We make moulded, cast, pressed and machined components for garden equipment, and want a complete machine to fill our own lines. We need a battery-powered robotic lawn mower for private gardens, with no boundary wire.

1. Volume is 100,000 a year. We accept tooling if it lowers piece cost. Production cost, with battery and electronics, is to stay under 450 euros.
2. No larger than 670 x 520 x 320 mm, no heavier than 18 kg, with a handle so that one person can carry it.
3. Cut at least 180 mm wide. The owner sets the height from the phone, at least from 35 to 55 mm.
4. Travel at 0.5 m/s or more. Mow 20 % slopes all day and climb 40 % for short stretches.
5. Run 4 hours on a charge at a mean draw of 42 W, from a 21.6 V pack, which our service tools expect.
6. Use our existing dock. Its tongue needs an opening 92 mm wide and 28 mm high, centred 123 mm above the lawn. Its two fingers spring outward against contacts 50 to 54 mm apart, and give 32 V at 2.5 A.
7. Keep its place on the lawn, also under trees and beside walls.
8. Sense an obstacle ahead at a push of no more than 25 N, and survive hitting a rigid one at full speed.
9. Stop the blades when lifted or tilted, and by a button on top. Keep the blade tips at least 60 mm inside the body's outline. Comply with IEC 60335-2-107.
10. IP66. It lives outdoors all season, is hosed down, and goes home when it rains.
11. Owners or dealers change blades and battery with common hand tools, without taking off the top.

## Design

**Slopes decide the wheels**

I start with the worst climb at the full 18 kg. With rolling resistance on grass taken as a tenth of the weight, a 40 % slope needs 177 N x (0.371 + 0.093) = 82 N. On a wheel of 106 mm radius, with two wheels driving, that is 4.3 N m each. A 20 % slope needs 2.8 N m.

Two driven wheels at the rear and two casters in front let the mower steer by wheel speed alone. Four driven wheels would grip better, but two more motors don't fit a 450 euro machine. The wheelbase is 345 mm and the track 406 mm. The blade circle lies between the axles. The right caster sweeps a radius of 62 mm and its swivel stands 190 mm from the spindle, so 190 - 105 - 62 leaves 23 mm to the blade tips.

A geared motor would need fewer magnets, but brings gear noise, wear and a gearbox. A wheel this large has room for a direct-drive motor, 133 mm across and 20 mm long, rated at 3.5 N m with 9 N m peak. The 20 % slope is then continuous duty and the 40 % slope a short overload. At 54 rpm the mower does 0.6 m/s.

The air gap is only 0.6 mm, so the rotor housing has to be round and stiff. I die-cast rim and inner cover in A380 aluminium and turn each one's seats in one chucking. The rim is rotor drum and tyre seat in one piece, which saves a part on every wheel. The tyre's centre lies between the two bearings.

The axle stands still, and the motor's leads run through its 8 mm bore. I allow three times the mower's weight on one wheel, 530 N. Bending peaks where the axle enters the housing, 38 mm from the load. Even if all of it reached the O-ring groove further in, 14.7 mm across, that would give 530 x 38 / 285 = 71 MPa, which stainless 303, with a yield point of at least 190 MPa, carries. A steel plate in a notch holds the axle against turning and sliding.

**A cutter that rises through a sealed floor**

A fixed bar would cut, but it meets a stone with the whole rotor behind it. I use a disc with three swinging razor blades of 0.6 mm hardened stainless, which fold back. They cut 210 mm wide. At 2,800 rpm the tips run at 31 m/s, and each 2.5 g blade pulls on its screw with about 19 N. The spindle sits 15 mm right of centre, which narrows the uncut strip on that side.

Height has to be set by phone, so a hand knob is out. A stepper with an 8 x 2 mm trapezoidal screw lifts the motor cup through 30 mm, and the screw's friction holds it there. The load hangs 48 mm from the screw and the guided rod's bushes are 33.5 mm apart. Each bush therefore carries at least 1.4 times the load, and at a friction of 0.15 the screw needs about 1.5 times the load. For a cutter of roughly 1.9 kg that is 28 N, against 80 N rated; the bellows' own force is still to be measured and added. The second rod runs in a slot and only stops the cup from swinging. Two close-fitting guides would bind if the rods weren't quite parallel.

A rubber bellows joins the cup to the floor. A sliding seal would be smaller, but grit and wet clippings would reach it. One stroke pumps about π x 74² x 30 mm³, half a litre, so the housing gets a 40 mm membrane vent.

**Keeping water out at this price**

The main board and battery sit in a tub and lid that close on a silicone gasket, 3.2 mm thick and squeezed to 2.5 mm by 16 screws. The tub's floor steps: low between the wheels for the battery, high over the cutter. PA6-GF30 throughout would be stiffer, but the cost limit settles on PP-GF30 for these two large pieces. I keep PA6-GF30 for the nose, caster mounts, lift frame, motor cup and disc, where loads concentrate. Shell, deck, rear cover and bumper are ASA, which stands sunlight.

At 100,000 a year all these plastic parts are injection moulded. That asks for drafted walls, screw posts cored from one side and few slides. The tub needs four, for the axle collars, the nose and the tail.

**Seeing and being touched**

Satellite reception alone fails beside walls, so a camera with lidar looks ahead from a round turret, which also carries the antenna. The turret stands 96 mm right of centre and leaves the left for the panel with keys, display, stop button and two rain pins.

The bumper slides 10 mm on two guides. Its springs push with 12 N at rest and 34 N at the end, so after 3 mm the force is about 19 N, and Hall sensors have seen the movement. A rigid obstacle is another matter: 18 kg at 0.6 m/s carries 3.2 J. The springs can't take that, so two rubber buffers come in after 3 mm. Over the 7 mm that are left, that is 460 N on average. Their force climbs from nothing, so it peaks at twice that or more, and the path behind them has to carry at least 920 N; whether the buffers stop the bumper before it strikes the nose, and the real peak, are to be tested. At 60 Shore A, about 3.6 MPa, the two store only some 3.6 x 226 x 7² / 28 N mm = 1.4 J, so harder or thicker ones must come first. The path ends on a rib 112 x 2.4 mm that bears on the tub just above its floor. The buffers push 18 mm below this rib and the nose's upper screws hold 39 mm above it, so the rib bears 920 x (1 + 18 / 39) = 1,345 N, at 5 MPa.

The caster stems drop 6 mm when the nose is lifted, which moves a magnet away from its sensor. Inertial sensors on the main board report tilt.

**Leads, assembly and service**

The main bought parts are the motors, bearings, seals, cells, protection board, camera, antenna and modem. The wheel leads get their plugs after threading. The cutter's leads have a bow for the 30 mm of lift, and the turret's leads have loops that let the top be raised to unplug them.

Casters, nose, cutter, wheels and main board go into the tub in that order. The top is built on its lid and closed over them, then the rear cover follows. The battery goes in from below on its own hatch, and shield and disc come last. For service, six screws release the battery and one screw each blade, all from below.

**What holds and what doesn't yet**

- Cost: not costed, which must be done before release. The choices that serve it are two driven wheels, PP for the housing and the combined rim.
- Size: met, 603 x 468 x 285 mm within 670 x 520 x 320.
- Mass: to be weighed; 16.3 kg is the figure published for an earlier, lower body.
- Handle: not yet met. The grip is sized for twice the weight, which a jerk can use up. Grip and fixings must take four times, about 710 N; how the shell's bar and its screw posts carry this is still to be worked out, and the whole handle is to be tested.
- Cut: met, 210 mm wide for 180, 30 to 60 mm high for 35 to 55.
- Speed: met on a full pack, 0.6 m/s for 0.5; whether the 24 V motors keep the 45 rpm needed on a nearly empty one is to be worked out.
- Slopes: motor torque is enough, with 40 % as an overload. Heating and grip on wet grass are to be tested. Holding on a slope with the pack cut off is not yet met.
- Running time: 21.6 V x 10.4 Ah = 225 Wh, or 5.3 hours at 42 W, which meets the 4 hours with new cells. The mean draw is to be tested; with the cutter at its full 75 W the pack lasts under 3 hours.
- Dock: met in opening, 92 x 28 mm, height, 123 mm, contact spacing, 50.4 to 53.9 mm, and charger, 32 V at 2.5 A.
- Keeping its place: to be tested.
- Push: met by the springs straight ahead, about 19 N of the 25 allowed; guide friction and hits on a corner are to be tested.
- Rigid hit at full speed: not yet met at the bumper, which needs stiffer buffers and then a test, nor where a caster takes a kerb or a stone strikes the disc.
- Blade tips: met, more than 70 mm inside the outline for 60.
- Blade stop, IEC 60335-2-107, IP66 and rain sensing: to be tested.
- Blade and battery change: met, from below with a 3 mm hex key and a cross-head screwdriver.

Three of these gaps need a closer look. The wheels brake and hold electrically, so with the pack cut off nothing holds the mower on a slope. Each drive wheel must get a spring-applied brake that current releases, for at least 177 N x 0.371 x 0.106 m / 2 = 3.5 N m; this costs money, mass and some running time. Its room beside the stator, and a way for its leads through an axle bore that the motor's leads already share, are still to be worked out. The model below still lacks these brakes, the stronger handle, stiffer buffers, a cutter guide that survives knocks and casters that spring back from a kerb, and can't be released without all five. A kerb taken by a caster at full speed may leave a slight set in its 8 mm stem. The caster must give and spring back under up to 3.2 J without reaching shield or blades, in a way still to be worked out; a thicker stem alone would pass a harder knock to its plastic mount. A sideways knock on the disc at the lowest cut loads mainly one guide rod, held 94 mm above the blades. At 8 mm across, this starts to bend at about 50 mm³ x 190 MPa / 94 mm = 100 N. A stronger guide or a mount that gives must be worked out, and needs its own test.

design.py (build123d, millimetres) builds the pieces and their assembly, and ends with product, the parts list, where each made piece names the folder of its shop programs. Part 1 of 4:

FILE: design.py
import math
from functools import cache

from build123d import *


# ---- Moulding and screws
WALL, HULL, THIN, RIB, DRAFT = 3, 3.5, 2.4, 1.8, 1  # HULL: the wall of the tub
SCREW, PILOT, CLEAR, BOSS, HEAD_ROOM = 4.2, 3.3, 4.6, 8.6, 9.4  # thread-forming screws of the housings
SMALL_SCREW, SMALL_PILOT, SMALL_CLEAR, SMALL_BOSS = 2.9, 2.3, 3.3, 6.2  # those of boards and fittings
GRIP, SMALL_GRIP = 12.5, 9.5  # depth of their pilot holes
GATE_ROOM = 0.7  # sunk for the vestige of a gate that faces another piece

# ---- Axes
AXLE_Z, WHEEL_Y = 106, 178  # drive axle, and the inner edge of each tyre
SWIVEL_X, SWIVEL_Y, TRAIL, CASTER_R, CASTER_DROP = 369, 95, 24, 38, 6
CUTTER_X, CUTTER_Y, CUT_Z, CUT_R, LIFT = 197, -15, 60, 105, 30  # drawn at the highest cut
BUMP, STOP_TRAVEL = 10, 5.5
TURRET_X, TURRET_Y, TURRET_R = 262, -96, 115

# ---- Shell. Each row: points of the skirt, the shoulder, the crest and the inner edge, then how far the waist swells
SHELL_WALL, SHELL_BLENDS, WAIST_DROP, CROWN = 3.4, (9, 6, 7, 40), 22, 0.02
HANDLE_ROWS = [
    ((-104, 0, 232), (-96, 0, 273), (-75, 0, 281), (-48, 0, 279), 0.2),
    ((-104, 50, 232), (-96, 48, 273), (-75, 45, 281), (-48, 40, 279), 0.2),
    ((-98, 104, 230), (-90, 99, 272), (-70, 88, 281), (-44, 68, 278), 0.2),
    ((-72, 144, 220), (-66, 138, 266), (-50, 118, 280), (-28, 88, 276), 0.2),
    ((-24, 172, 200), (-18, 167, 256), (-10, 138, 273), (0, 98, 273), 0.2),
]
LEFT_ROWS = [
    ((33, 192, 130), (45, 186, 244), (48, 151, 265), (50, 106, 266), 0.3),
    ((88, 205, 50), (110, 196, 232), (110, 159, 256), (110, 112, 258), 0.6),
    ((180, 209, 50), (185, 199, 218), (185, 163, 245), (175, 114, 248), 1),
    ((262, 209, 50), (262, 199, 205), (260, 165, 233), (240, 114, 238), 1.6),
    ((335, 204, 50), (333, 195, 193), (325, 165, 220), (283, 104, 232), 2.2),
    ((398, 188, 50), (391, 180, 181), (368, 153, 209), (303, 86, 229), 2.8),
]
NOSE_ROWS = [
    ((440, 150, 50), (430, 144, 173), (389, 113, 207), (314, 62, 228), 3.2),
    ((455, 80, 50), (445, 78, 170), (396, 60, 208), (318, 32, 228), 4),
    ((457, 0, 50), (447, 0, 169), (398, 0, 208), (318, 0, 228), 4),
]
CHEEK_ROWS = [  # right of the nose, down the front of the turret
    ((424, -172, 65), (395, -178, 180), (374, -155, 202), (324, -103, 221), 1.5),
    ((406, -187, 82), (352, -195, 191), (346, -182, 199), (312, -147, 208), 0.3),
    ((392, -193, 92), (333, -200, 189), (324, -192, 195), (303, -170, 201), 0.1),
    ((382, -196, 96), (331, -202, 150), (321, -193, 152), (300, -173, 155), 0.1),
    ((374, -198, 98), (330, -205, 98), (319, -196, 98), (297, -176, 98), 0.1),
]
FENDER_ROWS = [  # from the skirt up the back of the turret, and over the right wheel
    ((100, -205, 50), (195, -208, 50), (208, -197, 50), (229, -177, 50), 0.1),
    ((96, -204, 70), (194, -205, 110), (206, -194, 110), (226, -174, 110), 0.1),
    ((90, -202, 88), (193, -203, 160), (204, -190, 164), (222, -168, 170), 0.1),
    ((82, -200, 105), (183, -201, 197), (192, -180, 212), (212, -149, 222), 0.1),
    ((70, -197, 125), (155, -199, 223), (160, -163, 247), (172, -122, 251), 0.2),
    ((55, -193, 150), (110, -196, 232), (110, -159, 256), (110, -112, 258), 0.2),
    ((22, -186, 175), (45, -186, 244), (48, -151, 265), (50, -106, 266), 0.2),
]
SKIRT_Z, NOSE_Z, NOSE_X = 66, 106, 319.5
ARCH = [(-120, 250), (-20, 228), (22, 218), (60, 203), (90, 175), (108, 145), (117, 110), (124, SKIRT_Z)]
OPENING = [(-58, -108, 52), (200, -132, 500), (336, -132, 20), (336, 132, 66), (200, 132, 500), (-58, 108, 52)]
SLOT_W, SLOT_H, SLOT_Z = 92, 28, 123  # takes the dock's charging tongue
SHELL_POSTS = [(x, side * y, z) for x, y, z in ((-5, 129, 245), (130, 160, 226), (388, 75, 189)) for side in (-1, 1)]
HANDLE_POSTS = [(-76, side * 45, 260) for side in (-1, 1)]
GRIP_PLAN, GRIP_Z = [(-90, -68, 12), (-62, -68, 6), (-62, 68, 6), (-90, 68, 12)], (250, 268)

# ---- Rear cover. Each row: (x, z) at the rim, at the shoulder and in the middle
TAIL_Y, TAIL_SHOULDER_Y, TAIL_MIDDLE_Y, TAIL_BLENDS = 229, 208, 90, (14, 50, 50, 14)
TAIL_ROWS = [((0, 219), (0, 221), (0, 222)), ((-30, 216), (-34, 219), (-35, 220)), ((-62, 203), (-72, 210), (-75, 213)), ((-93, 174), (-108, 189), (-111, 192)),
             ((-110, 138), (-128, 154), (-132, 156)), ((-114, 104), (-135, 110), (-139, 112)), ((-110, SKIRT_Z), (-121, SKIRT_Z), (-124, SKIRT_Z))]
TAIL_NOTCH = [(-41, -146, 14), (20, -160, 0), (20, 160, 0), (-41, 146, 14)]
TAIL_SCREWS, TAIL_SEAT_X = [(side * y, z) for y, z in ((85, 140), (42, 86)) for side in (-1, 1)], -107
SCRAPER_Y, SCRAPER_X, SCRAPER_Z, SCRAPER_W, SCRAPER_T, SCRAPER_HOLES = 194, (-114, -102), (60, 86), 38, 2, [(-9, 80), (9, 80)]

# ---- Bumper: its outline at the widest with the reach of its top lip, and its section as (set back, z)
BUMPER_PLAN = [(468, 0, 19), (466, 70, 19), (459, 122, 19), (444, 156, 19), (418, 182, 17), (376, 200, 14), (330, 210, 12)]
BUMPER_SECTION, BUMPER_LIP_Z, BUMPER_BEVEL = [(4.5, SKIRT_Z - 2), (0, 83), (0, 98), (8, 104.4)], 105.2, (2, 9)
BUMPER_GROOVE, BUMPER_NOTCH, GROOVE_DEPTH = [(-188, 75, 1), (188, 75, 1), (182, 82, 2), (-182, 82, 2)], [(-52, 60), (52, 60), (42, 71, 2), (-42, 71, 2)], 1.4
GUIDES, GUIDE_X, SPACER, GUIDE_SPRING = [(-52, 89), (52, 89)], 447, (8, 4.3, 45), (11, 0.9, 20)
BUFFERS, BUFFER, BUFFER_GAP, BUFFER_PEG = [(-28, 90), (28, 90)], (18, 6, 28), 3, 14  # rubber buffers take up the stroke once the sensors have tripped
GUIDE_SLOT, BUMP_MAGNET, WEB_X, WEB_Z = (9.6, 8.4, 4.1), (20, 4.4, 5), 432, (70, 77.5)

# ---- Turret
TURRET_FLOOR_Z, TURRET_RIM_Z, TURRET_EAVE_Z, TURRET_TOP_Z = 214, 267.5, 273.5, 284.5
TURRET_TOP_R, TURRET_FLAT_R, TURRET_BEZEL_R, TURRET_CAP_R, TURRET_BAND_Z = 113.6, 62, 58, 52, (176, 185)
TURRET_SKIRT = [(140, 203), (168, 198), (186, 170), (193, 62), (310, 62), (320, 55), (337, 55), (342, 168), (356, 188), (385, 194)]
WINDOW_SIZE, WINDOW_Z, WINDOW_X, PANE_T = (80, 28, 8), 239, 102, 1.5
GUARD_W, GUARD_Z, GUARD_GROOVES = 114, (55, 113), [94.5 - 7.6 * k for k in range(4)]
TURRET_SCREWS, GUARD_LUGS, GUARD_LUG, TURRET_KEY = [(215, -124), (292, -124), (280, -18)], (-30, 30), (2, 5), 2
TURRET_SEAL, GLAND_Z = (217.5, 3), (262, 265.5)  # O-ring between light ring and turret wall, squeezed sideways by a fifth
TURRET_POSTS, TURRET_POST_Z, TURRET_CABLE, WIRE_SEAL = (42, 3, 180), 254, (-4, 8), (5, 1.2)
CAMERA, CAMERA_X, CAMERA_EARS, CAMERA_Z, ANTENNA = (34, 66, 30), 73, 39, 224, (62, 13)

# ---- Deck and panel
DECK_FOOT = [(-44, -109, 50), (200, -131.6, 500), (335.4, -131.6, 20), (335.4, 131.6, 65), (200, 131.6, 500), (-44, 109, 50)]
DECK_HEAD = [(-3, -108, 46), (200, -130, 500), (333, -130, 20), (333, 130, 64), (200, 130, 500), (-3, 108, 46)]
DECK_TOP, DECK_EDGE = [(-20, 280), (155, 258.5), (350, 224)], 5
DECK_POSTS = [(x, side * y, z) for x, y, z in ((30, 72, 246), (122, 88, 234)) for side in (-1, 1)]
PANEL = Location((250, 0, 238.5), (0, 10, 0))
PANEL_PLAN, PANEL_SCALLOP = [(-88, -40, 8), (72, -40, 8), (72, 117, 50), (-88, 117, 36)], (12, TURRET_Y, 118.6)
STOP_AT, STOP_SIZE, STOP_H, STOP_WELL, STOP_POSTS, STOP_FOOT, STOP_SPRING = (-47, 63), (36, 68, 9), 15, 9, 19, -15, (16, 1)
STOP_SLEEVE, STOP_DRAIN = 6, (3, 16, 1.4, (-42.5, STOP_AT[1]))  # the top of the button's guides, and the slot in its well's floor
FILM_AT, FILM_SIZE, KEY, KEY_X, KEY_PITCH = (5, 67), (52, 80, 11), 15, 19, 21
RAIN_AT, RAIN_SIZE, RAIN_PINS, DIMPLE_PITCH = (48, 66), (14, 20, 3), 3.5, 4
PANEL_ROOM, ROOM_WALL, ROOM_Z = [(-39.4, 28, 4), (61, 28, 4), (61, 106, 36), (-39.4, 106, 4)], 2, -19  # the sealed room of the panel's board
PANEL_BOARD_Z, PANEL_SCREWS, PLUNGER_Z = -15, [(-20, 37), (-20, 97), (42, 37), (42, 90)], -7.95
KEY_WEB, KEY_RIM, KEY_SQUEEZE = (KEY + 5, 2 * KEY_PITCH + KEY + 4, 3), (2.5, 2), 0.4
STOP_SENSOR = 13  # from the axis of each magnet, whose field there falls away as the button goes down

# ---- Tub and lid
TUB_PLAN, TUB_Z, FLANGE, SEAL_H = [(-96, -148, 40), (414, -148, 80), (414, 148, 80), (-96, 148, 40)], 166, 16, 2.5
GASKET_D, GASKET_GROOVE, GROOVE_WALL = 3.2, (-1.4, 2.5), 1.5  # the groove's sides lie so far outside the tub's plan
MID_FLOOR, FRONT_FLOOR, BAY_FLOOR, FLOOR_STEPS = 126, 104, 70, (72, 79, 318, 323)
TUB_COVE, TUB_EDGE = HULL / 2, 3  # radii of the inside and the outside corners where its walls meet
BAY_PLAN = [(-90, -69, 12), (63, -69, 12), (63, 69, 12), (-90, 69, 12)]
LID_Z, LID_TOP_Z = TUB_Z + SEAL_H, 203
LID_TOP = [(-125, 180), (-72, 197), (-50, 197), (-42, LID_TOP_Z), (305, LID_TOP_Z), (435, 177)]
FLANGE_SCREWS = [(x, side * y) for x, y in ((-106, 62), (-50, 158), (55, 158), (165, 158), (240, 158), (315, 158), (379, 146), (421, 72)) for side in (-1, 1)]
FLANGE_GRIP, GUSSETS, TAIL_FINS = 10.5, [-45, 45, *range(100, 301, 40)], (-20, 20)
LID_PEGS, PEG_D, LID_RIBS = [(0, 158), (280, 158)], 4.5, (10, 55, 100, 180, 290)
PORTS = [(TURRET_X + TURRET_CABLE[0], TURRET_Y + TURRET_CABLE[1]), (230, 66)]  # pass plugs and air to the turret and to the panel
PORT, PORT_SEAL, PORT_Z = (30, 26), (42, 30.6, 5), (207.5, TURRET_FLOOR_Z - WALL)
TROUGH_Y, COLLAR_Y, COLLAR, COLLAR_FOOT = 90, 167, (54, 44, 6), 2
CLAMP_Y, CLAMP_SIZE, CLAMP_T, CLAMP_SCREWS = 126, (47, 28, 4), 4, (15, 5.5)
CLAMP_DRAW = 0.3  # its posts end so far under the axle's flat, so that the screws pull on the axle
HATCH_AT, HATCH_SIZE, HATCH_SCREWS, HATCH_HOLE, HATCH_FOAM = (360, 0), (58, 84, 8), (22, 35), (34, 46, 4), (2, 1.4)
NOSE_SEAT_X, NOSE_SCREWS, NOSE_CABLE, NOSE_GROMMET = 426, [(side * 59, z) for z in (116, 147) for side in (-1, 1)], (0, 146), (12, 8)
NOSE_RIBS, NOSE_RIB_Z = (-28, -10, 10, 28), (81, FRONT_FLOOR + TUB_EDGE + THIN / 2, 121)
CONTACT_Y, CONTACT_W, CONTACT_T, CONTACT_R, CONTACT_FOOT, CONTACT_REACH, CONTACT_BEND = 28, 14, 0.8, 2, 14, 14, 97
SPEAKER_AT, SPEAKER_D, SPEAKER_H, SPEAKER_EARS, VENT_AT, VENT_D = (120, 103), 40, 5.5, [(-25, 0), (25, 0)], (-56, -108), 40
SPEAKER_SEAL, SPEAKER_Z, SPEAKER_EAR_T = (41, 33, 1.5), MID_FLOOR + HULL + 1, 0.6
MODEM, MODEM_SCREWS, MODEM_Z = (30, 42, 4), [(0, -17), (0, 17)], 6.5
HALL_SCREWS, HALL_SIZE, BUMP_HALL = 21, (18, 50, 2), (399, 44, 116)

# ---- Drive wheel, z outward from the tyre's inner edge
TYRE_W, TYRE_R, RIM_R, LUGS, LUG_TIP, LUG_ROOT, TYRE_KEYS = 50, 95.5, 88, 18, 4, 10, 5
CAP_R, CAP_Z, CAP_EDGE_Z, STAR_Z, STAR_SLOPE, CAP_BOSS_R = 91, 56, 51.5, 49.5, 7.5, 26
STAR_ARM, ARMS = [(45.5, -2, 5), (72.5, -2, 4), (72.5, 16.5, 5)], 5
BOLT_R, CAP_POST_ANGLE, CAP_POST_Z = 78, 43, 22
RIM_FACE, ROTOR_D, STACK_Z, STACK, AIR_GAP_D, STATOR_BORE, POLES, TEETH = 3, 133, 14, 20, 122.5, 70, 30, 27
ROTOR_YOKE = 3.2  # the steel behind the magnets
AXLE_D, AXLE_BORE, AXLE_END, AXLE_FLAT, AXLE_SEAT, AXLE_COLLAR, SEAT_Z, TIP_D, TIP_Z, AXLE_RING_Z = 17, 8, -70, 6.5, 20, 22, 20, 15, 32, -24
INNER_BEARING, OUTER_BEARING, WHEEL_SEAL = (17, 35, 10, 22.8), (15, 32, 9, 20.4), (17, 30, 7)  # 6003-2RS, 6002-2RS and a DIN 3760 seal
COVER_SEAT, RIM_SEAT = ((bearing[1] - 0.02) / 2 for bearing in (INNER_BEARING, OUTER_BEARING))  # radii of the N7 seats
AXLE_KEY, KEYWAY = (3, 3, 10), (1.8, 1.4)  # DIN 6885 A, and its depth in axle and carrier
ENCODER_Z, ENCODER_R, ENCODER_SCREWS, ENCODER_RING = 14.5, (13, 30.5), [(-23, -1), (23, -1)], (49, 42, 3)

# ---- Caster, from the lawn under its swivel
STEM_D = 8
STEM_BEND, STEM_REACH, CRANK_Z, STEM_TOP, CASTER_W, CASTER_HUB_R, TREADS = 10, 33, 83.5, 138, 42, 31, 28
MOUNT_D, MOUNT_Z, MOUNT_SCREW_R, DOME_D, DOME_Z, DOME_RIB, STEM_COLLAR = 58, (101.5, 130), 22, 16.5, 150, 2.2, (16, 2.5)  # the mount's tube bears in the tub's dome
MAGNET, CASTER_BEARING, CASTER_SPACER, CASTER_PIN_R = (12, 4.4, 3), (8, 22, 7, 12.5), (11, 8.2, 20), 21  # the bearing is a 608-2RS

# ---- Cutter and lift, about the spindle
BLADE_L, BLADE_W, BLADE_T, BLADE_HOLE, PIVOT_R, BEVEL = 35, 18, 0.6, 6, 79, 20
DISC_R, DISC_Z, SEAT_LEVEL, DISC_TOP, SCALLOP_R, HUB_SCREW_R = 88, 57.5, 60.7, 72, 29, 14
HUB_FLANGE, HUB_D, HUB_PILOT, HUB_Z, SET_SCREW_Z, BLADE_SCREW = (38, 7), 19, 13, (67, 97), 87, (10.5, 2.6, 5.6, 1.1, 7.5)
BLADE_RELIEF, INSERT, INSERT_HEAD = (3.1, 1.2), (5.6, 4, 8), (8, 1)  # behind the thread of a blade's screw; the hole, thread and length of the heat-set insert that takes it
SHIELD_Z, SHIELD_R, FENCE_Y, FENCE_Z, FENCE_X, SHIELD_SCREW_R = 99, 112, 116, 55, (-114, 74), 46
BOOT_R, BOOT_WALL, BOOT_LIP, BOOT_STEP, CUFF, BAND, SQUEEZED, WELL_R = (69, 84), 6, 2, 3.5, 7, (5, 0.6), 1.6, 86
BEAD_R, BEAD_W, BEAD_H, BEAD_SQUEEZE, BOOT_RIM_R, WELL_RIB_H = 88.9, 3.6, 4.5, 1.2, 95, 10  # the bead on both faces of the bellows' flange, and the rib round the well
CARRIAGE_R, MOTOR_Z, MOTOR_D, MOTOR_L, MOTOR_SCREW_R, SHAFT_D, SHAFT_FLAT, SHAFT_END, SHAFT_THREAD, SPINDLE_SEAL = 62, 110, 57, 46, 19.5, 8, 3.5, 77, 13, (8, 22, 7)
ROD_R, ROD_ANGLES, ROD_D, ROD_Z, ROD_SOCKET, NUT_X, NUT_Z = 48, (220, 90), 8, (105, 195), 16, -48, 146  # the guided rod stands close beside the lead screw
FRAME_Z, FRAME_TOP_R, FRAME_FLANGE_Z, FRAME_SCREW_R, BUSH_Z, BUSH = 163, 72, 141, 100, 122, (8, 12, 8, 16, 2)
SLEEVE_RIBS, SLOT_RIBS = ((180, 225, 270, 315), 21), ((0, 90, 180), 14)  # directions and depth of the ribs that tie each rod's guide to the frame's wall
BUSH_SEAT, BUSH_PRESS, ROD_SEAT = BUSH[2] - BUSH[4] + 0.2, 0.08, 7.95
LOW_BUSH, BUSH_LIP, ROD_SLOT = (11, 8.04, 8), 1.5, (10, 8.2, 4)
STEPPER, STEPPER_L, STEPPER_PITCH, STEPPER_PILOT, LEAD, LEAD_SCREW_L = 42.3, 34, 31, 22, 2, 58  # NEMA 17
HOME_AT, HOME_Z, STOP_WASHER, CUP_SLOT = (46, 0), 149, (12, 4.3, 1), (20, 122)

# ---- Battery and boards
CELL_D, CELL_L, CELL_PITCH, CELL_ROWS, CELL_COLUMNS, STRIP_T, PACK_X = 18.4, 65, 19.5, 6, 4, 0.3, (BAY_PLAN[0][0] + BAY_PLAN[1][0]) / 2
BMS_X, BMS, WELD_WINDOW, TAP_TAB, PACK_LIP = 8, (40, 84, 5), 8, (4.5, 5, 1.5), 2.5
THERMISTOR_D, THERMISTOR_L = 3, 8
BAY_MOUTH, BAY_SEAL, BAY_HATCH, BAY_SCREWS = 5.6, (1, 6), (130, 146, 10), [(x, y) for x in (-57, 57) for y in (-58, 0, 58)]  # the opening's room round the cells; the hatch, along the pack's own axes
BOARD_T, MAIN_AT, MAIN_SIZE, MAIN_SCREWS = 1.6, (-12, 0, 157), (150, 172, 4), [(x, y) for x in (-68, 68) for y in (-79, 79)]
MAIN_PLUGS = {**{f"{name} {plug}": (x, side * 78) for name, side in (("right", -1), ("left", 1)) for plug, x in (("motor", -36), ("encoder", -9), ("caster", 3), ("bumper", 13))},
              "camera": (34, -78), "modem": (45, -78), "turret": (56, -78), "antenna": (24, -72), "speaker": (26, 78),
              **{plug: (67, y) for plug, y in (("cutter", -40), ("cutter sensors", -20), ("lift", -5), ("home", 6), ("battery data", 17), ("battery", 32), ("panel", 55))}}
PANEL_PLUG, RAIN_PLUG, ENCODER_PLUG, HALL_PLUG, LIGHT_PLUG_ANGLE, PLATE_HOLE_R, TOUCH_PAD = (-18, 66), (38, 66), (-18, -14), (0, 10), 120, 60, (0, -98)
LIGHT_R, LIGHT_SCREW_R, LIGHT_Z, PLATE_R = (74, 104), 80, 264, 88
PLUG_H, LANE_Y, LANE_Z = 5, 128, 183  # where a lead leaves its plug, and where the harness runs


# ---- Features that the pieces share
def lean(height, degrees=DRAFT):
    """What a drafted face gains over its height."""
    return abs(height) * math.tan(math.radians(degrees))


def polar(radius, degrees):
    return radius * math.cos(math.radians(degrees)), radius * math.sin(math.radians(degrees))


def circle_of(radius, count, start=0):
    return [polar(radius, start + 360 * k / count) for k in range(count)]


def four(x, y, at=(0, 0)):
    return [(at[0] + a * x, at[1] + b * y) for a in (-1, 1) for b in (-1, 1)]


def rect(length, width, radius=0, at=(0, 0)):
    return [(at[0] + a * length / 2, at[1] + b * width / 2, radius) for a, b in ((-1, -1), (1, -1), (1, 1), (-1, 1))]


def outline(corners, z=0, grow=0, on=Plane.XY):
    """The face inside corners (x, y) or (x, y, radius), counter-clockwise, grown by so much on every side."""
    points, stops = [Vector(c[0], c[1], z) for c in corners], []
    for k, point in enumerate(points):
        a, b = (point - points[k - 1]).normalized(), (points[(k + 1) % len(points)] - point).normalized()
        turn = math.atan2(a.cross(b).Z, a.dot(b))
        out = Vector(a.Y + b.Y, -a.X - b.X).normalized()
        point += out * (grow / math.cos(turn / 2))
        radius = max(corners[k][2] + math.copysign(1, turn) * grow, 0.3) if corners[k][2:] and corners[k][2] else 0
        back = radius * math.tan(abs(turn) / 2)
        stops.append((point - a * back, point - out * math.copysign(radius / math.cos(turn / 2) - radius, turn), point + b * back, radius))
    edges = []
    for k, (start, middle, end, radius) in enumerate(stops):
        edges += [Edge.make_three_point_arc(start, middle, end)] if radius else []
        edges.append(Edge.make_line(end, stops[(k + 1) % len(stops)][0]))
    return on * Face(Wire(edges))


def block(corners, root, tip, grow=0, draft=DRAFT, on=Plane.XY):
    """A drafted prism: its outline, grown by grow, lies at root, and it narrows toward tip."""
    if not draft:
        return Solid.extrude(outline(corners, root, grow, on), on.z_dir * (tip - root))
    ends = outline(corners, root, grow, on), outline(corners, tip, grow - math.copysign(lean(tip - root, abs(draft)), draft), on)
    return Solid.make_loft([face.outer_wire() for face in ends], ruled=True)


def across(corners, reach=300):
    """A side profile (x, z), through the whole width."""
    return block(corners, -reach, reach, draft=0, on=Plane.XZ)


def pin(at, d, root, tip, draft=DRAFT, on=Plane.XY):
    """A round post or core of diameter d at its tip, wider toward its root."""
    plane = Plane(on.from_local_coords((at[0], at[1], root)), z_dir=on.z_dir * math.copysign(1, tip - root))
    return Solid.make_cone(d / 2 + lean(tip - root, draft), d / 2, abs(tip - root), plane) if draft else Solid.make_cylinder(d / 2, abs(tip - root), plane)


def bore(at, d, z0, z1, on=Plane.XY):
    return pin(at, d, z0, z1, 0, on)


def cored(at, d, mouth, end, on=Plane.XY):
    """A moulded hole with the least draft; its diameter is d just inside its mouth."""
    return pin(at, d - 2 * lean(abs(end - mouth) - 4, 0.55), mouth, end, 0.55, on)


def rib(a, b, root, tip, thick=RIB, on=Plane.XY):
    """A drafted rib from a to b, so thick at its tip."""
    along = (Vector(*b) - Vector(*a)).normalized()
    side = Vector(-along.Y, along.X) * (thick / 2)
    corners = [(p.X, p.Y) for p in (Vector(*a) - side, Vector(*b) - side, Vector(*b) + side, Vector(*a) + side)]
    return block(corners, root, tip, lean(tip - root, 0.6), 0.6, on)


def section(points):
    """The half section (radius, z) or (radius, z, corner radius) of a round piece."""
    return outline(points, on=Plane.XZ)


def rounded(body, radius, end=0):
    """A prism with the edges of its lower (0) or upper (-1) end rounded."""
    return body.fillet(radius, body.edges().group_by(Axis.Z)[end])


def inside_corners(part, height, on=Plane.XY):
    """The edges along which walls stand on a face at that height."""
    corners = []
    for floor in part.faces().filter_by(on).filter_by(lambda face: abs(on.to_local_coords(face.center()).Z - height) < 0.01):
        rim, foot, up = floor.edges(), floor.center(), floor.normal_at()
        corners += [edge for wall in part.faces() if (wall.center() - foot).dot(up) > 0.01 for edge in wall.edges() if edge in rim]
    return corners


def make_tube(outside, inside, length):
    """Foam rings, spacers, washers, ring magnets, plain bushes and coil springs."""
    with BuildPart() as tube:
        revolve(section([(inside / 2, 0), (outside / 2, 0), (outside / 2, length), (inside / 2, length)]))
    return tube.part


def finer(rows):
    """Twice as many rows, which control the same smooth curves."""
    out = [rows[0]]
    for k in range(1, len(rows)):
        out.append([(a + b) / 2 for a, b in zip(rows[k - 1], rows[k])])
        out.append([(a + b * 6 + c) / 8 for a, b, c in zip(*rows[k - 1:k + 2])] if k < len(rows) - 1 else rows[k])
    return out


def rail(points):
    """The smooth curve that these points control."""
    last = len(points) - 1
    return Edge.make_bspline(points, [0] * 4 + list(range(2, last - 1)) + [last] * 4, 3)


def blended(points, blends):
    """A row of points with each corner blended: the start, middle and end of the blend stand in its place."""
    out = [points[0]]
    for before, corner, after, blend in zip(points, points[1:], points[2:], blends):
        reach = 1 / math.hypot(1 / blend, 1.8 / (before - corner).length, 1.8 / (after - corner).length)
        a, b = (corner + (p - corner).normalized() * reach for p in (before, after))
        out += [a, (a + b) / 4 + corner / 2, b]
    return out + [points[-1]]


def skin(rows, wall, blends, ends):
    """A sculpted wall. The rows control its rails; flat bands and round blends are lofted between these. ends: the normals of its two end planes."""
    rows, sections = finer(rows), []
    for k, outer in enumerate(rows):
        before, after, inner = rows[max(k - 1, 0)], rows[min(k + 1, len(rows) - 1)], []
        for j, point in enumerate(outer):
            a, b = ((after[j] - before[j]).cross(outer[i + 1] - outer[i]).normalized() for i in (max(j - 1, 0), min(j, len(outer) - 2)))
            inward = (a + b) * (wall / (1 + a.dot(b)))
            if k in (0, len(rows) - 1):
                inward -= Vector(ends[k > 0]) * inward.dot(Vector(ends[k > 0]))
            inner.append(point + inward)
        sections.append(blended(outer, blends) + blended(inner, blends)[::-1])
    rails = [rail(points) for points in zip(*sections)]
    faces, half = [], len(rails) // 2
    for first in (0, half):
        faces += [Face.make_surface_from_curves(*rails[k:k + 2]) for k in range(first, first + half - 1, 3)]
        faces += [Shell.make_loft([Wire(edge) for edge in rails[k:k + 3]]).face() for k in range(first + 1, first + half - 2, 3)]
        faces.append(Face.make_surface_from_curves(rails[first - 1], rails[first]))
    for end in (sections[0], sections[-1]):
        rim = [edge for face in faces for edge in face.edges() if all(min((Vector(v) - p).length for p in end) < 1e-3 for v in edge.vertices())]
        faces.append(Face(Wire(rim)))
    return Solid(Shell(faces)).fix()


def up_to(wall, at, d, tip, on=Plane.XY, depth=1.2):
    """A post from tip up into a sloping wall, and the height at which it meets that wall."""
    start = on.from_local_coords((at[0], at[1], tip))
    point, normal = min(((p, n) for p, n in wall.find_intersection_points(Axis(start, on.z_dir)) if (p - start).dot(on.z_dir) > 0), key=lambda hit: (hit[0] - start).length)
    height = on.to_local_coords(point).Z
    return pin(at, d, height + 2 * d, tip, 0.6, on).split(Plane(point - normal * depth, z_dir=normal)), height


def tower(at, root, top):
    """A hollow post that a screw goes up through: what is added, and what is cored out."""
    return pin(at, HEAD_ROOM + 2 * THIN, root, top), [pin(at, HEAD_ROOM, root - 8, top - WALL), bore(at, CLEAR, top - WALL - 1, top + 1)]


def peg(at, root, top):
    """A locating peg, which runs on above top in a tapered lead."""
    return pin(at, PEG_D, root, top, 0.55).fuse(pin(at, PEG_D - 2 * lean(4, 15), top, top + 4, 15))


def peg_holes(places, z0, z1):
    """A round hole for the first of two pegs that stand along x, and a slot for the second."""
    d = PEG_D + 0.3
    return [bore(places[0], d, z0, z1), block(rect(d + 2, d, d / 2 - 0.1, places[1]), z0, z1, draft=0)]


def stilt(at, root, top, d=SMALL_BOSS + 1, pilot=SMALL_PILOT, grip=SMALL_GRIP):
    """A tall screw post, cored from behind its floor: what is added, and what is cored out."""
    return pin(at, d, root, top, 2), [cored(at, pilot, top, top - grip), pin(at, d - 3.4, root - 3, top - grip - 2, 2)]


TURRET_AT, CUTTER_AT = (TURRET_X, TURRET_Y), (CUTTER_X, CUTTER_Y)
SIDE = {-1: Plane.XZ, 1: Plane((0, 0, 0), (-1, 0, 0), (0, 1, 0))}  # z outward, y up
FRONT, BACK = Plane.YZ, Plane((0, 0, 0), (0, -1, 0), (-1, 0, 0))


# ---- Outer body
def shell_rails(row, side=1):
    """A shell row with its waist and crown."""
    skirt, shoulder, crest, inner = (Vector(x, side * y, z) for x, y, z in row[:4])
    outward = Vector(shoulder.X - inner.X, shoulder.Y - inner.Y).normalized()
    waist = shoulder + (skirt - shoulder).normalized() * min(WAIST_DROP, (skirt - shoulder).length / 2) + outward * row[4]
    crown = (crest + inner) / 2 + Vector(0, 0, CROWN * (crest - inner).length * (skirt.Z < shoulder.Z))
    return [skirt, waist, shoulder, crest, crown, inner]


def charging_slot():
    return block(rect(SLOT_W, SLOT_H, 11, (0, SLOT_Z)), 520, 440, lean(80, 3), 3, FRONT)


@cache
def make_shell(slot=True):
    rows = [*map(shell_rails, FENDER_ROWS), *(shell_rails(row, -1) for row in HANDLE_ROWS[:0:-1]), *map(shell_rails, HANDLE_ROWS + LEFT_ROWS + NOSE_ROWS),
            *(shell_rails(row, -1) for row in NOSE_ROWS[-2::-1]), *map(shell_rails, CHEEK_ROWS)]
    with BuildPart() as shell:
        add(skin(rows, SHELL_WALL, SHELL_BLENDS, ((0, 0, 1), (0, 0, 1))))
        with BuildSketch(Plane.XZ):  # handle line, wheel arches, skirt, and the step over the bumper
            with BuildLine():
                Spline(*ARCH)
                FilletPolyline((NOSE_X - 1, SKIRT_Z), (NOSE_X, NOSE_Z), (500, NOSE_Z), radius=2)
                Polyline((500, NOSE_Z), (500, 0), (ARCH[0][0], 0), ARCH[0])
                Line(ARCH[-1], (NOSE_X - 1, SKIRT_Z))
            make_face()
        extrude(amount=250, both=True, mode=Mode.SUBTRACT)
        add(block(OPENING, 200, 300, 0, -DRAFT), mode=Mode.SUBTRACT)  # deck and hand hole
        add(pin(TURRET_AT, 2 * TURRET_R - 0.4, 40, 290, 0.62), mode=Mode.SUBTRACT)
        posts = [(at, *up_to(shell.part, at, BOSS, at[2])) for at in SHELL_POSTS + HANDLE_POSTS]
        add([post for _, post, _ in posts])
        add([cored(at, PILOT, at[2], height - 1.2) for at, _, height in posts], mode=Mode.SUBTRACT)
        if slot:
            add(charging_slot(), mode=Mode.SUBTRACT)
    return shell.part


def make_handle_grip():
    """Closes the handle from below, so that the fingers meet a round bar"""
    low, high = GRIP_Z
    with BuildPart() as grip:
        for grow, floor, mode in ((0, low, Mode.ADD), (-THIN, low + THIN, Mode.SUBTRACT)):
            body = block(GRIP_PLAN, high + (grow < 0), floor, grow, 4)
            add(body.fillet(4.5 + grow, body.edges().group_by(Axis.Z)[0]), mode=mode)
        towers = [tower(at, low + 1, at[2]) for at in HANDLE_POSTS]
        add([post for post, _ in towers])
        add([core for _, cores in towers for core in cores], mode=Mode.SUBTRACT)
    return grip.part


SCRAPER_SCREWS = [(side * SCRAPER_Y + y, z) for side in (-1, 1) for y, z in SCRAPER_HOLES]


def make_rear_cover():
    """Tail panel, with a guard over each wheel."""
    across_y = ((0, TAIL_Y), (1, TAIL_SHOULDER_Y), (2, TAIL_MIDDLE_Y), (2, -TAIL_MIDDLE_Y), (1, -TAIL_SHOULDER_Y), (0, -TAIL_Y))
    rows = [[Vector(row[k][0], -y, row[k][1]) for k, y in across_y] for row in TAIL_ROWS]
    with BuildPart() as cover:
        add(skin(rows, WALL, TAIL_BLENDS, ((1, 0, 0), (0, 0, 1))))
        add(block(TAIL_NOTCH, 190, 240, draft=0), mode=Mode.SUBTRACT)
        add([up_to(cover.part, at, HEAD_ROOM + 2 * THIN, -TAIL_SEAT_X, BACK)[0] for at in TAIL_SCREWS])  # screw wells
        fillet(cover.edges(Select.NEW), THIN / 2)
        add([pin(at, HEAD_ROOM, 150, WALL - TAIL_SEAT_X, on=BACK) for at in TAIL_SCREWS], mode=Mode.SUBTRACT)
        add([bore(at, CLEAR, 100, 150, BACK) for at in TAIL_SCREWS], mode=Mode.SUBTRACT)
        posts = [(at, *up_to(cover.part, at, SMALL_BOSS, -SCRAPER_X[0], BACK)) for at in SCRAPER_SCREWS]
        add([post for _, post, _ in posts])
        add([cored(at, SMALL_PILOT, -SCRAPER_X[0], height + 0.5, BACK) for at, _, height in posts], mode=Mode.SUBTRACT)
    return cover.part


def make_scraper():
    """Ribbed lip behind a tyre, which knocks the mud off its lugs."""
    (back, tip), (low, high) = SCRAPER_X, SCRAPER_Z
    with BuildPart() as scraper:
        add(block(rect(SCRAPER_W, high - low, 2, (0, (low + high) / 2)), back, back + SCRAPER_T, on=FRONT))
        add(rib((2 - SCRAPER_W / 2, low + 1.4), (SCRAPER_W / 2 - 2, low + 1.4), back + 1, tip, on=FRONT))
        add([rib((y, low + 1.4), (y, low + 14), back + 1, tip - 3, 1.4, FRONT) for y in (-15, 0, 15)])
        add([bore(at, SMALL_CLEAR, back, back + SCRAPER_T, FRONT) for at in SCRAPER_HOLES], mode=Mode.SUBTRACT)
    return scraper.part


BUFFER_X = NOSE_SEAT_X + WALL


def make_bumper():
    stations = [(x, -y, lip) for x, y, lip in BUMPER_PLAN[:0:-1]] + BUMPER_PLAN
    plan = [Vector(x, y) for x, y, _ in stations]
    inward = [(plan[min(k + 1, len(plan) - 1)] - plan[max(k - 1, 0)]).normalized().rotate(Axis.Z, 90) for k in range(len(plan))]
    inward[0], inward[-1] = Vector(0, 1), Vector(0, -1)
    rows = [[point + way * back + Vector(0, 0, z) for back, z in (*BUMPER_SECTION, (lip, BUMPER_LIP_Z))] for point, way, (*_, lip) in zip(plan, inward, stations)][::-1]
    with BuildPart() as bumper:
        add(skin(rows, WALL + 0.5, (1.5, 2, 2), ((1, 0, 0), (1, 0, 0))))
        split(bisect_by=Plane((BUMPER_PLAN[-2][0], 0, SKIRT_Z), z_dir=(lean(1, 0.6), 0, 1)))  # the lower edge, with its draft
        for side in (-1, 1):
            end = bumper.faces().filter_by(Plane.YZ).sort_by(Axis.Y)[0 if side < 0 else -1]
            outer = [edge for edge in end.edges() if edge.center().Z > SKIRT_Z + 2 and not end.is_inside(edge @ 0.5 + Vector(0, side / 2, 0))]
            chamfer(outer, *BUMPER_BEVEL, reference=end)
        wall = bumper.part
        for plan_of in (BUMPER_GROOVE, BUMPER_NOTCH):  # the groove along its lower half, and the notch under this
            recess = block(plan_of, BUMPER_PLAN[0][0] + 2, BUMPER_PLAN[-2][0], draft=0.6, on=FRONT).cut(wall.moved(Pos(-GROOVE_DEPTH, 0)))
            add(recess, mode=Mode.SUBTRACT)
        (foot_back, foot_z), (_, belt_z) = BUMPER_SECTION[:2]
        for z in WEB_Z:  # two webs carry a knock on a wing to the guides
            back = foot_back * (belt_z - z) / (belt_z - foot_z) + WALL / 2
            edge = rail([row[0] for row in finer([[point + way * back + Vector(0, 0, z - WALL)] for point, way in zip(plan, inward)])])
            inside = Solid.extrude(Face(Wire([edge, Edge.make_line(edge @ 1, edge @ 0)])), (0, 0, 2 * WALL))
            add(rib((-TAIL_Y, z), (TAIL_Y, z), BUMPER_PLAN[0][0], WEB_X, on=FRONT) & inside)
        for y, z in GUIDES:  # a post for each guide, with ribs that seat its spring
            post, reach = up_to(wall, (y, z), BOSS, GUIDE_X, FRONT)
            add([post, rib((y - 7.5, z), (y + 7.5, z), reach + 1.2, GUIDE_X, on=FRONT), rib((y, z - 6.5), (y, z + 7.5), reach + 1.2, GUIDE_X, on=FRONT)])
            add(cored((y, z), PILOT, GUIDE_X, reach - 0.5, FRONT), mode=Mode.SUBTRACT)
        for y, z in BUFFERS:  # ribs that meet each buffer
            add([rib((y + dy, z - 7), (y + dy, z + 7), BUMPER_PLAN[0][0] - WALL, BUFFER_X + BUFFER[2] + BUFFER_GAP, on=FRONT) for dy in (-6, 0, 6)])
    return bumper.part


GUARD_LUG_Z = TURRET_SKIRT[3][1]


def make_turret_base():
    """Turret floor, and the orange wall that reaches down between fender and nose."""
    (low, high), top_r, floor = TURRET_BAND_Z, TURRET_R - 0.8, TURRET_FLOOR_Z
    wall = [(top_r + 2.3, 50), (top_r + 1, low), (top_r + 0.3, high), (top_r, floor - 1)]
    spigot = [(TURRET_R - WALL - 0.3, floor), (TURRET_R - WALL - 0.5, floor + 3), (TURRET_R - WALL - 2.1, floor + 3), (TURRET_R - WALL - 2.3, floor)]
    skirt, lid = ([(x - TURRET_X, z + lift) for x, z in profile] for profile, lift in ((TURRET_SKIRT, 0), (LID_TOP, 1)))
    with BuildPart() as base:
        revolve(section([(0, floor - WALL), (top_r - WALL, floor - WALL, 2), (wall[0][0] - WALL, 50), *wall, (top_r - 1, floor), *spigot, (0, floor)]))
        add(across([(skirt[0][0], 0), (skirt[-1][0], 0), *skirt[::-1]]), mode=Mode.SUBTRACT)
        add(across([(lid[0][0], 0), (lid[-1][0], 0), *lid[::-1]]) & block(rect(400, 240, at=(0, 56)), 0, 210, draft=2), mode=Mode.SUBTRACT)  # clears the lid
        stilts = [stilt(at, floor - 1, TURRET_POST_Z, BOSS, PILOT, GRIP) for at in circle_of(*TURRET_POSTS)]
        add([post for post, _ in stilts] + [pin((CAMERA_X, side * CAMERA_EARS), SMALL_BOSS, floor - 1, CAMERA_Z) for side in (-1, 1)])
        add([core for _, cores in stilts for core in cores] + [cored((CAMERA_X, side * CAMERA_EARS), SMALL_PILOT, CAMERA_Z, floor) for side in (-1, 1)], mode=Mode.SUBTRACT)
        add([bore((x - TURRET_X, y - TURRET_Y), CLEAR, floor - 5, floor) for x, y in TURRET_SCREWS] + [bore(TURRET_CABLE, PORT_SEAL[1], floor - 5, floor), bore(TOUCH_PAD, WIRE_SEAL[0], floor - 5, floor)], mode=Mode.SUBTRACT)
        add(block(rect(6, TURRET_KEY + 0.7, at=(WALL + 1 - TURRET_R, 0)), floor + 4, floor), mode=Mode.SUBTRACT)  # takes the ring's key
        add([block(rect(GUARD_LUG[0], 20, at=(x, -TURRET_R)), GUARD_LUG_Z + GUARD_LUG[1], GUARD_LUG_Z - 1, 0.15, -5) for x in GUARD_LUGS], mode=Mode.SUBTRACT)  # take the guard's lugs
    return base.part


def make_guard():
    """Ribbed kerb guard on the foot of the turret wall."""
    (low, high), r = GUARD_Z, TURRET_R + 1.5
    grooves = [point for z in GUARD_GROOVES[::-1] for point in ((r + 3.1, z - 2), (r + 2, z - 1.1), (r + 2, z + 1.1), (r + 3.1, z + 2))]
    with BuildPart() as guard:
        revolve(section([(r, low - 1), (r + 1.3, low - 1), (r + 3.1, low + 5), *grooves, (r + 3.1, high - 3), (r + 0.9, high + 1), (r - 0.62, high + 1)]))
        add(block(rect(GUARD_W, high - low, 3, (0, (low + high) / 2)), 99, 130, 0, 0.6, Plane.XZ), mode=Mode.INTERSECT)
        add([block(rect(*GUARD_LUG, at=(x, GUARD_LUG_Z + GUARD_LUG[1] / 2 - 0.1)), depth + 1.5, depth - 3.5, on=Plane.XZ) for x in GUARD_LUGS for depth in [math.sqrt(r**2 - x**2)]])  # locate it
    return guard.part


def window_recess():
    width, height, radius = WINDOW_SIZE
    return block(rect(width, height, radius, (0, WINDOW_Z)), WINDOW_X, TURRET_R + 40, 0, -18, FRONT).fuse(block(rect(width, height, radius, (0, WINDOW_Z)), WINDOW_X + 1, WINDOW_X - 7, -WALL, 2, FRONT))


def make_turret_ring(window=True):
    """Upper turret wall, with the recessed window of the camera."""
    low, high, (width, height, radius) = TURRET_FLOOR_Z, TURRET_RIM_Z, WINDOW_SIZE
    mouth = TURRET_TOP_R - THIN
    inside = [(mouth + 0.6, high), (mouth, high - 1), (mouth - 0.3, WINDOW_Z), (TURRET_R - WALL, low)]
    with BuildPart() as ring:
        revolve(section([(TURRET_R - 1, low), (TURRET_R, low + 1), (TURRET_TOP_R, high), *inside]))
        back, half, flare = WINDOW_X - THIN, width / 2 + 2, lean(TURRET_R - WINDOW_X + THIN, 18)
        drafted = [block([(back, -half), (TURRET_R, -half - flare), (TURRET_R, half + flare), (back, half)], WINDOW_Z, z, draft=0.7) for z in (low, high)]
        add(block(rect(width, height, radius, (0, WINDOW_Z)), back - 1, TURRET_R, 2, -18, FRONT) & drafted[0].fuse(drafted[1]) & bore((0, 0), 2 * TURRET_TOP_R - 2, low, high))
        add(rib((WALL + 2.2 - TURRET_R, 0), (2 - TURRET_R, 0), WINDOW_Z, low + 0.5, TURRET_KEY))  # key that turns the window to the camera
        if window:
            add(window_recess(), mode=Mode.SUBTRACT)
    return ring.part


def make_window_pane():
    with BuildPart() as pane:
        extrude(outline(rect(*WINDOW_SIZE), grow=-0.3), PANE_T)
    return pane.part


def seal_groove(reach):
    """The groove of the turret's O-ring, whose drafted flanks run out to that radius"""
    (low, high), floor = GLAND_Z, TURRET_SEAL[0] / 2
    flare = lean(reach - floor, 3)
    return Solid.revolve(section([(floor, low), (reach, low - flare), (reach, high + flare), (floor, high)]), 360, Axis.Z)


def make_light_ring(groove=True):
    """Its spigot centres it in the turret wall, and carries the turret's O-ring."""
    low, high, r, pilot, back, (ledge, step) = TURRET_RIM_Z, TURRET_EAVE_Z, TURRET_TOP_R, TURRET_TOP_R - THIN - 0.3, TURRET_SEAL[0] / 2 - 1.7, GLAND_Z
    with BuildPart() as ring:
        revolve(section([(r, low), (r - 0.1, high), (pilot - 1.5, high), (pilot - 1.6, low), (back, step), (back - 0.1, ledge - 2), (pilot - 0.8, ledge - 2), (pilot - 0.15, ledge - 1), (pilot, low)]))
        if groove:
            add(seal_groove(r), mode=Mode.SUBTRACT)
    return ring.part


def make_turret_lid():
    r, eave, top, seat, spigot = TURRET_TOP_R, TURRET_EAVE_Z, TURRET_TOP_Z, TURRET_TOP_Z - THIN, TURRET_TOP_R - THIN - 2.1
    with BuildPart() as lid:
        revolve(section([(0, seat - THIN), (TURRET_CAP_R + 2, seat - THIN), (TURRET_CAP_R + 3, seat), (TURRET_FLAT_R, seat), (spigot - 2, eave), (spigot - 1.7, eave - 3), (spigot - 0.3, eave - 3),
                         (spigot, eave), (r, eave), (r - 0.1, eave + 1.2), (TURRET_FLAT_R, top), (TURRET_BEZEL_R + 0.6, top), (TURRET_BEZEL_R, top - 0.6), (TURRET_BEZEL_R - 0.6, top),
                         (TURRET_CAP_R + 0.4, top), (TURRET_CAP_R + 0.3, seat), (0, seat)]))
        add(pin((0, 0), 6, seat, seat - GATE_ROOM, 60), mode=Mode.SUBTRACT)  # takes the vestige of the cap's sprue
        foot, places = TURRET_POST_Z + THIN, circle_of(*TURRET_POSTS)  # screw wells under the cap
        add([pin(at, HEAD_ROOM + 2 * THIN, seat - 1, foot) for at in places])
        fillet(lid.edges(Select.NEW), THIN / 2)
        add([core for at in places for core in (pin(at, HEAD_ROOM, top, foot + WALL), bore(at, CLEAR, foot - 1, top))], mode=Mode.SUBTRACT)
    return lid.part


def make_turret_cap():
    with BuildPart() as cap:
        revolve(section([(0, 0), (TURRET_CAP_R, 0), (TURRET_CAP_R - 0.2, THIN, 0.8), (0, THIN)]))
        add(block(rect(24, 56, 10), THIN + 0.1, THIN - 0.5, 0, 20), mode=Mode.SUBTRACT)
    return cap.part

def make_antenna_plate():
    """Ribbed round plate that carries the antenna and the light board."""
    rim, board = 6, LIGHT_Z - TURRET_POST_Z
    with BuildPart() as plate:
        revolve(section([(6, 0), (PLATE_R, 0), (PLATE_R - 0.1, rim), (PLATE_R - 1.9, rim), (PLATE_R - 2, THIN), (6.1, THIN)]))
        add([rib(polar(ANTENNA[0] / 2 + 1.5, a), polar(PLATE_R - 1, a), 1, rim - 1) for a in range(30, 360, 60)])
        add([pin(at, SMALL_BOSS, 1, board) for at in circle_of(LIGHT_SCREW_R, 6, 30)])
        add([cored(at, SMALL_PILOT, board, 1) for at in circle_of(LIGHT_SCREW_R, 6, 30)] + [bore(at, CLEAR, 0, THIN) for at in circle_of(*TURRET_POSTS)], mode=Mode.SUBTRACT)
        add(bore(polar(PLATE_HOLE_R, LIGHT_PLUG_ANGLE), 16, 0, THIN), mode=Mode.SUBTRACT)
    return plate.part


def deck_body(inset):
    """The deck's solid, so far inside its outer faces."""
    with BuildPart() as body:
        loft([outline(DECK_FOOT, LID_TOP_Z - inset / 3, -inset), outline(DECK_HEAD, 282, -inset)], ruled=True)
        with BuildSketch(Plane.XZ):
            with BuildLine():
                top = ThreePointArc(*[(x, z - inset) for x, z in DECK_TOP])
                Polyline(top @ 1, (DECK_TOP[-1][0], 300), (DECK_TOP[0][0], 300), top @ 0)
            make_face()
        extrude(amount=150, both=True, mode=Mode.SUBTRACT)
        chamfer(body.faces().sort_by(Axis.Z)[-1].edges(), DECK_EDGE - inset / 2)
        add(pin(TURRET_AT, 2 * (TURRET_R + 0.8 + inset), 290, 195, 0.6), mode=Mode.SUBTRACT)
        add(PANEL * block(PANEL_PLAN, -WALL - inset, 12, 0.4 + inset * 0.6, -20), mode=Mode.SUBTRACT)
    return body.part


def make_deck():
    with BuildPart() as deck:
        add(deck_body(0))
        add(deck_body(WALL), mode=Mode.SUBTRACT)
        add(PANEL * block(PANEL_PLAN, -WALL + 1, -9, -4.6, -14).cut(pin(PANEL_SCALLOP[:2], 2 * PANEL_SCALLOP[2] + 4.5, 0, -12, 14)), mode=Mode.SUBTRACT)  # leaves a ledge for the panel
        for way in (Axis.Z, -Axis.Y):  # where the wall round the turret meets the top and the side
            inside = deck.faces().sort_by_distance((TURRET_X - TURRET_R - 2 * WALL, TURRET_Y, LID_TOP_Z + 20))[0]
            fillet(inside.edges().sort_by(way)[-1], WALL / 2)
        posts = [(at, *up_to(deck.part, at, BOSS, at[2])) for at in DECK_POSTS]
        add([post for _, post, _ in posts])
        add([cored(at, PILOT, at[2], height - 0.6) for at, _, height in posts], mode=Mode.SUBTRACT)
    return deck.part


STOP_PINS = [(STOP_AT[0], STOP_AT[1] + side * STOP_POSTS) for side in (-1, 1)]
KEYS = [(KEY_X, FILM_AT[1] + k * KEY_PITCH) for k in (-1, 0, 1)]


def make_panel():
    """Smoked control panel: well of the stop button, display window, key holes and the dimpled rain field. The well drains behind the board's room."""
    well, board = rect(*STOP_SIZE, STOP_AT), PANEL_BOARD_Z + BOARD_T
    field = [(RAIN_AT[0] + i * DIMPLE_PITCH, RAIN_AT[1] + j * DIMPLE_PITCH) for i in range(-3, 4) for j in range(-8, 6) if abs(i) > 2 or abs(j) > 3]
    with BuildPart() as panel:
        add(block(PANEL_PLAN, -WALL, 0, draft=2))
        add(pin(PANEL_SCALLOP[:2], 2 * PANEL_SCALLOP[2], 1, -4, 2), mode=Mode.SUBTRACT)
        add(block(PANEL_ROOM, -1, ROOM_Z, draft=0.6).cut(block(PANEL_ROOM, ROOM_Z, -1, -ROOM_WALL, 0.6)))
        add(block(well, -1, -STOP_WELL - THIN, 0.9 + THIN))
        fillet(inside_corners(panel.part, -WALL), THIN / 4)
        add([*(pin(at, BOSS + 7.4, -STOP_WELL - 1, STOP_FOOT) for at in STOP_PINS), *(pin(at, SMALL_BOSS, -1, board) for at in PANEL_SCREWS)])
        add([rounded(block(well, 1, -STOP_WELL, 0.9), 0.7), block(rect(*STOP_DRAIN), -STOP_WELL, -STOP_WELL - THIN), *(cored(at, SMALL_PILOT, board, -WALL) for at in PANEL_SCREWS)], mode=Mode.SUBTRACT)
        add([pin(at, BOSS + 4, -STOP_WELL - 1, STOP_SLEEVE) for at in STOP_PINS])
        add([pin(at, BOSS + 0.6, STOP_SLEEVE, STOP_FOOT, 0.55) for at in STOP_PINS], mode=Mode.SUBTRACT)
        add(block(rect(*FILM_SIZE, FILM_AT), 0.1, -0.3, draft=20), mode=Mode.SUBTRACT)
        add([block(rect(KEY, KEY, 5, at), 0, -WALL, 0.4) for at in KEYS] + [block(rect(*RAIN_SIZE, RAIN_AT), 0, -WALL, 0.2)], mode=Mode.SUBTRACT)
        add([pin(at, 1.2, 0.1, -0.5, 35) for at in field], mode=Mode.SUBTRACT)
    return panel.part


def make_panel_cover():
    """Closes the board's room from below. The floor of its sump lies level, on the seal of the lid's port"""
    port = PANEL.inverse() * Pos(*PORTS[1], PORT_Z[1])
    seat, at, d = Plane(port), tuple(port.position)[:2], PORT_SEAL[0] + 2
    with BuildPart() as cover:
        add(block(PANEL_ROOM, ROOM_Z, ROOM_Z - THIN, -0.2, 2))
        add(block(PANEL_ROOM, ROOM_Z, ROOM_Z + 1.5, -ROOM_WALL - 0.15).cut(block(PANEL_ROOM, ROOM_Z + 1.5, ROOM_Z, -ROOM_WALL - 1.5)))  # lip that centres it
        add(pin(at, d, ROOM_Z - 1, 2 * ROOM_Z).split(seat))
        add([pin(at, d - 2 * THIN, ROOM_Z, 2 * ROOM_Z).split(seat.offset(THIN)), pin(at, PORT[0] + 2, ROOM_Z, 2 * ROOM_Z)], mode=Mode.SUBTRACT)
    return cover.part


def make_stop_button():
    foot, posts = STOP_TRAVEL - STOP_WELL, [(0, -STOP_POSTS), (0, STOP_POSTS)]
    with BuildPart() as button:
        for inset, mode in ((0, Mode.ADD), (THIN, Mode.SUBTRACT)):
            body = block(rect(*STOP_SIZE), foot, STOP_H - inset, -inset, 2)
            add(body.fillet(4.5 - inset, body.edges().group_by(Axis.Z)[-1]), mode=mode)
        add([pin(at, BOSS, STOP_H - 1, STOP_FOOT, 0.55) for at in posts])
        add([cored(at, PILOT, STOP_FOOT, STOP_H - THIN) for at in posts], mode=Mode.SUBTRACT)
    return button.part


def make_keypad():
    """Three keys on a thin web, inside a thick rim that seals against the panel."""
    places, web, (width, height) = [(0, k * KEY_PITCH) for k in (-1, 0, 1)], -WALL - 0.8, KEY_RIM
    with BuildPart() as keypad:
        add(block(rect(*KEY_WEB), -WALL, -WALL - height, width, 2))
        add(block(rect(*KEY_WEB), -WALL - height, web, draft=2), mode=Mode.SUBTRACT)
        add([block(rect(KEY, KEY, 5, at), -WALL, 0.2, draft=2) for at in places] + [pin(at, 4, web, PLUNGER_Z, 5) for at in places])
    return keypad.part


def make_key_frame():
    """Welded to the panel, it squeezes the keypad's rim by a fifth all round"""
    width, seat = KEY_RIM[0], -WALL - KEY_RIM[1] + KEY_SQUEEZE
    with BuildPart() as frame:
        add(block(rect(*KEY_WEB), -WALL, seat - 2, width + 1.9))
        add([block(rect(*KEY_WEB), -WALL, seat, width + 0.3), block(rect(*KEY_WEB), seat, seat - 2)], mode=Mode.SUBTRACT)
    return frame.part


def make_rain_insert():
    with BuildPart() as insert:
        add(block(rect(*RAIN_SIZE), -WALL, -0.4))
        add(block(rect(*RAIN_SIZE), -WALL, -WALL - 1.5, 2))
        add([bore((0, side * RAIN_PINS), 2.1, -6, 0) for side in (-1, 1)], mode=Mode.SUBTRACT)
    return insert.part


# ---- Sealed chassis
SWIVELS = [(SWIVEL_X, -SWIVEL_Y), (SWIVEL_X, SWIVEL_Y)]
MOUNT_SCREWS = [(x + dx, y + dy) for x, y in SWIVELS for dx, dy in circle_of(MOUNT_SCREW_R, 4, 45)]
FRAME_SCREWS = [(CUTTER_X + x, CUTTER_Y + y) for x, y in circle_of(FRAME_SCREW_R, 6, 30)]
AXLE_SCREWS = [at for side in (-1, 1) for at in four(*CLAMP_SCREWS, (0, side * CLAMP_Y))]
FRAME_PEGS, GRILLE = circle_of(FRAME_SCREW_R, 2), [(0, 0), *circle_of(6.5, 6), *circle_of(13, 12)]
PACK = Pos(PACK_X, 0) * Rot(0, 0, 90)
SPEAKER_SCREWS = [(SPEAKER_AT[0] + x, SPEAKER_AT[1] + y) for x, y in SPEAKER_EARS]
BOARD_SCREWS = [(MAIN_AT[0] + x, y) for x, y in MAIN_SCREWS]
BOARD_REST = [(MAIN_AT[0] + MAIN_SIZE[0] / 2 + x, 0) for x in (-2.5, 6)]
HALL_PLACES = [(x, y, DOME_Z + 2) for x, y in SWIVELS] + [(BUMP_HALL[0], side * BUMP_HALL[1], BUMP_HALL[2]) for side in (-1, 1)]
PACK_SIZE = (CELL_COLUMNS - 1) * CELL_PITCH + CELL_D + 0.6, (CELL_ROWS - 1) * CELL_PITCH + CELL_D + 0.6, 9
PACK_PLAN = rect(*PACK_SIZE)
TUB_SIDE, TUB_FRONT, TUB_BACK = TUB_PLAN[2][1], TUB_PLAN[1][0], -TUB_PLAN[0][0]


def tub_body(inset):
    """The tub's solid, so far inside its outer faces: battery bay, axle troughs, raised cutter floor and caster floor."""
    (a, b, c, d), shift = FLOOR_STEPS, inset * 0.8
    convex, concave = (TUB_COVE, TUB_EDGE) if inset else (TUB_EDGE, TUB_COVE)
    floor = [(-130, AXLE_Z + inset), (a - shift, AXLE_Z + inset, convex + 1), (b - shift, MID_FLOOR + inset, concave + 1),
             (c + shift, MID_FLOOR + inset, concave + 1), (d + shift, FRONT_FLOOR + inset, convex + 1), (440, FRONT_FLOOR + inset)]
    with BuildPart() as body:
        add(block(TUB_PLAN, TUB_Z + inset, 50, -inset))
        plan = body.part
        add(across([(-130, 0), (440, 0), *floor[::-1]]), mode=Mode.SUBTRACT)
        fillet(body.edges().group_by(Axis.Z)[0].sort_by(Axis.X)[-1], convex)  # runs on all round the floor
        add(rounded(block(BAY_PLAN, AXLE_Z + 5, BAY_FLOOR + inset, -inset), 5 - inset))
        fillet(inside_corners(body.part, AXLE_Z + inset), concave)
        r = AXLE_D / 2 + 0.1 + HULL - inset
        for on in SIDE.values():
            trough = [(-r - 0.12, AXLE_Z + 6), (-r + 0.1, AXLE_Z - r, r - 0.5), (r - 0.1, AXLE_Z - r, r - 0.5), (r + 0.12, AXLE_Z + 6)]
            channel = block(trough, TROUGH_Y + inset, TUB_SIDE + 5, draft=0, on=on)
            add(channel.fillet(convex, channel.edges().group_by(Axis(on.origin, on.z_dir))[0]) & plan)
    return body.part


def axle_bore(on):
    return bore((0, AXLE_Z), AXLE_D + 0.15, TUB_SIDE - 6, COLLAR_Y + 1, on)


def axle_collar(on):
    """A ribbed box round the axle's sleeve, on a foot that lies in the tub's wall."""
    box, root, foot = rect(*COLLAR, (0, AXLE_Z)), TUB_SIDE - 2, TUB_SIDE - 0.5
    with BuildPart() as collar:
        add(block(box, root, foot, COLLAR_FOOT, on=on))
        add(pin((0, AXLE_Z), AXLE_D + 6, root, COLLAR_Y, on=on).rotate(Axis((0, 0, AXLE_Z), (0, 1, 0)), 45))
        add(block(box, root, COLLAR_Y, on=on).cut(block(box, COLLAR_Y, root, -THIN - 0.4, on=on)))
        add([rib((-x, AXLE_Z - z), (x, AXLE_Z + z), root, COLLAR_Y - 1, on=on) for x, z in ((COLLAR[0] / 2 - 2, 0), (0, COLLAR[1] / 2 - 2))])
        fillet(inside_corners(collar.part, foot, on), THIN / 2)
    return collar.part


def tub_slides():
    """What the four slides form, by their way out: axle collars, and the screw posts and cable hole of nose and tail. Each reaches up to the parting."""
    def room(middle, width, low, back, on, high=TUB_Z):
        return block(rect(width, high - low, at=(middle, (low + high) / 2)), back, back + 62, draft=0, on=on)

    rooms = {way: room(0, COLLAR[0] + 2 * COLLAR_FOOT + 2, AXLE_Z - COLLAR[1] / 2 - COLLAR_FOOT - 0.5, TUB_SIDE - 2.4, SIDE[side]).fuse(axle_bore(SIDE[side])) for way, side in (("-Y", -1), ("+Y", 1))}
    rooms["+X"] = room(0, 130, FRONT_FLOOR + 6, TUB_FRONT - 2, FRONT).fuse(bore(NOSE_CABLE, NOSE_GROMMET[0], TUB_FRONT - 6, TUB_FRONT, FRONT))
    tail = [room(y, BOSS + 6, z - BOSS, TUB_BACK - 2.2, BACK) for y, z in TAIL_SCREWS]
    rooms["-X"] = Compound([slab if z > AXLE_Z else slab.fuse(room(y, BOSS + 6, z - BOSS, tail_wall((y, z)) - 1.5, BACK, AXLE_Z + 2.5)) for slab, (y, z) in zip(tail, TAIL_SCREWS)])
    return rooms


def tail_wall(at):
    return TUB_BACK - lean(TUB_Z - at[1]) if at[1] > AXLE_Z else -BAY_PLAN[0][0] - lean(AXLE_Z + 5 - at[1])
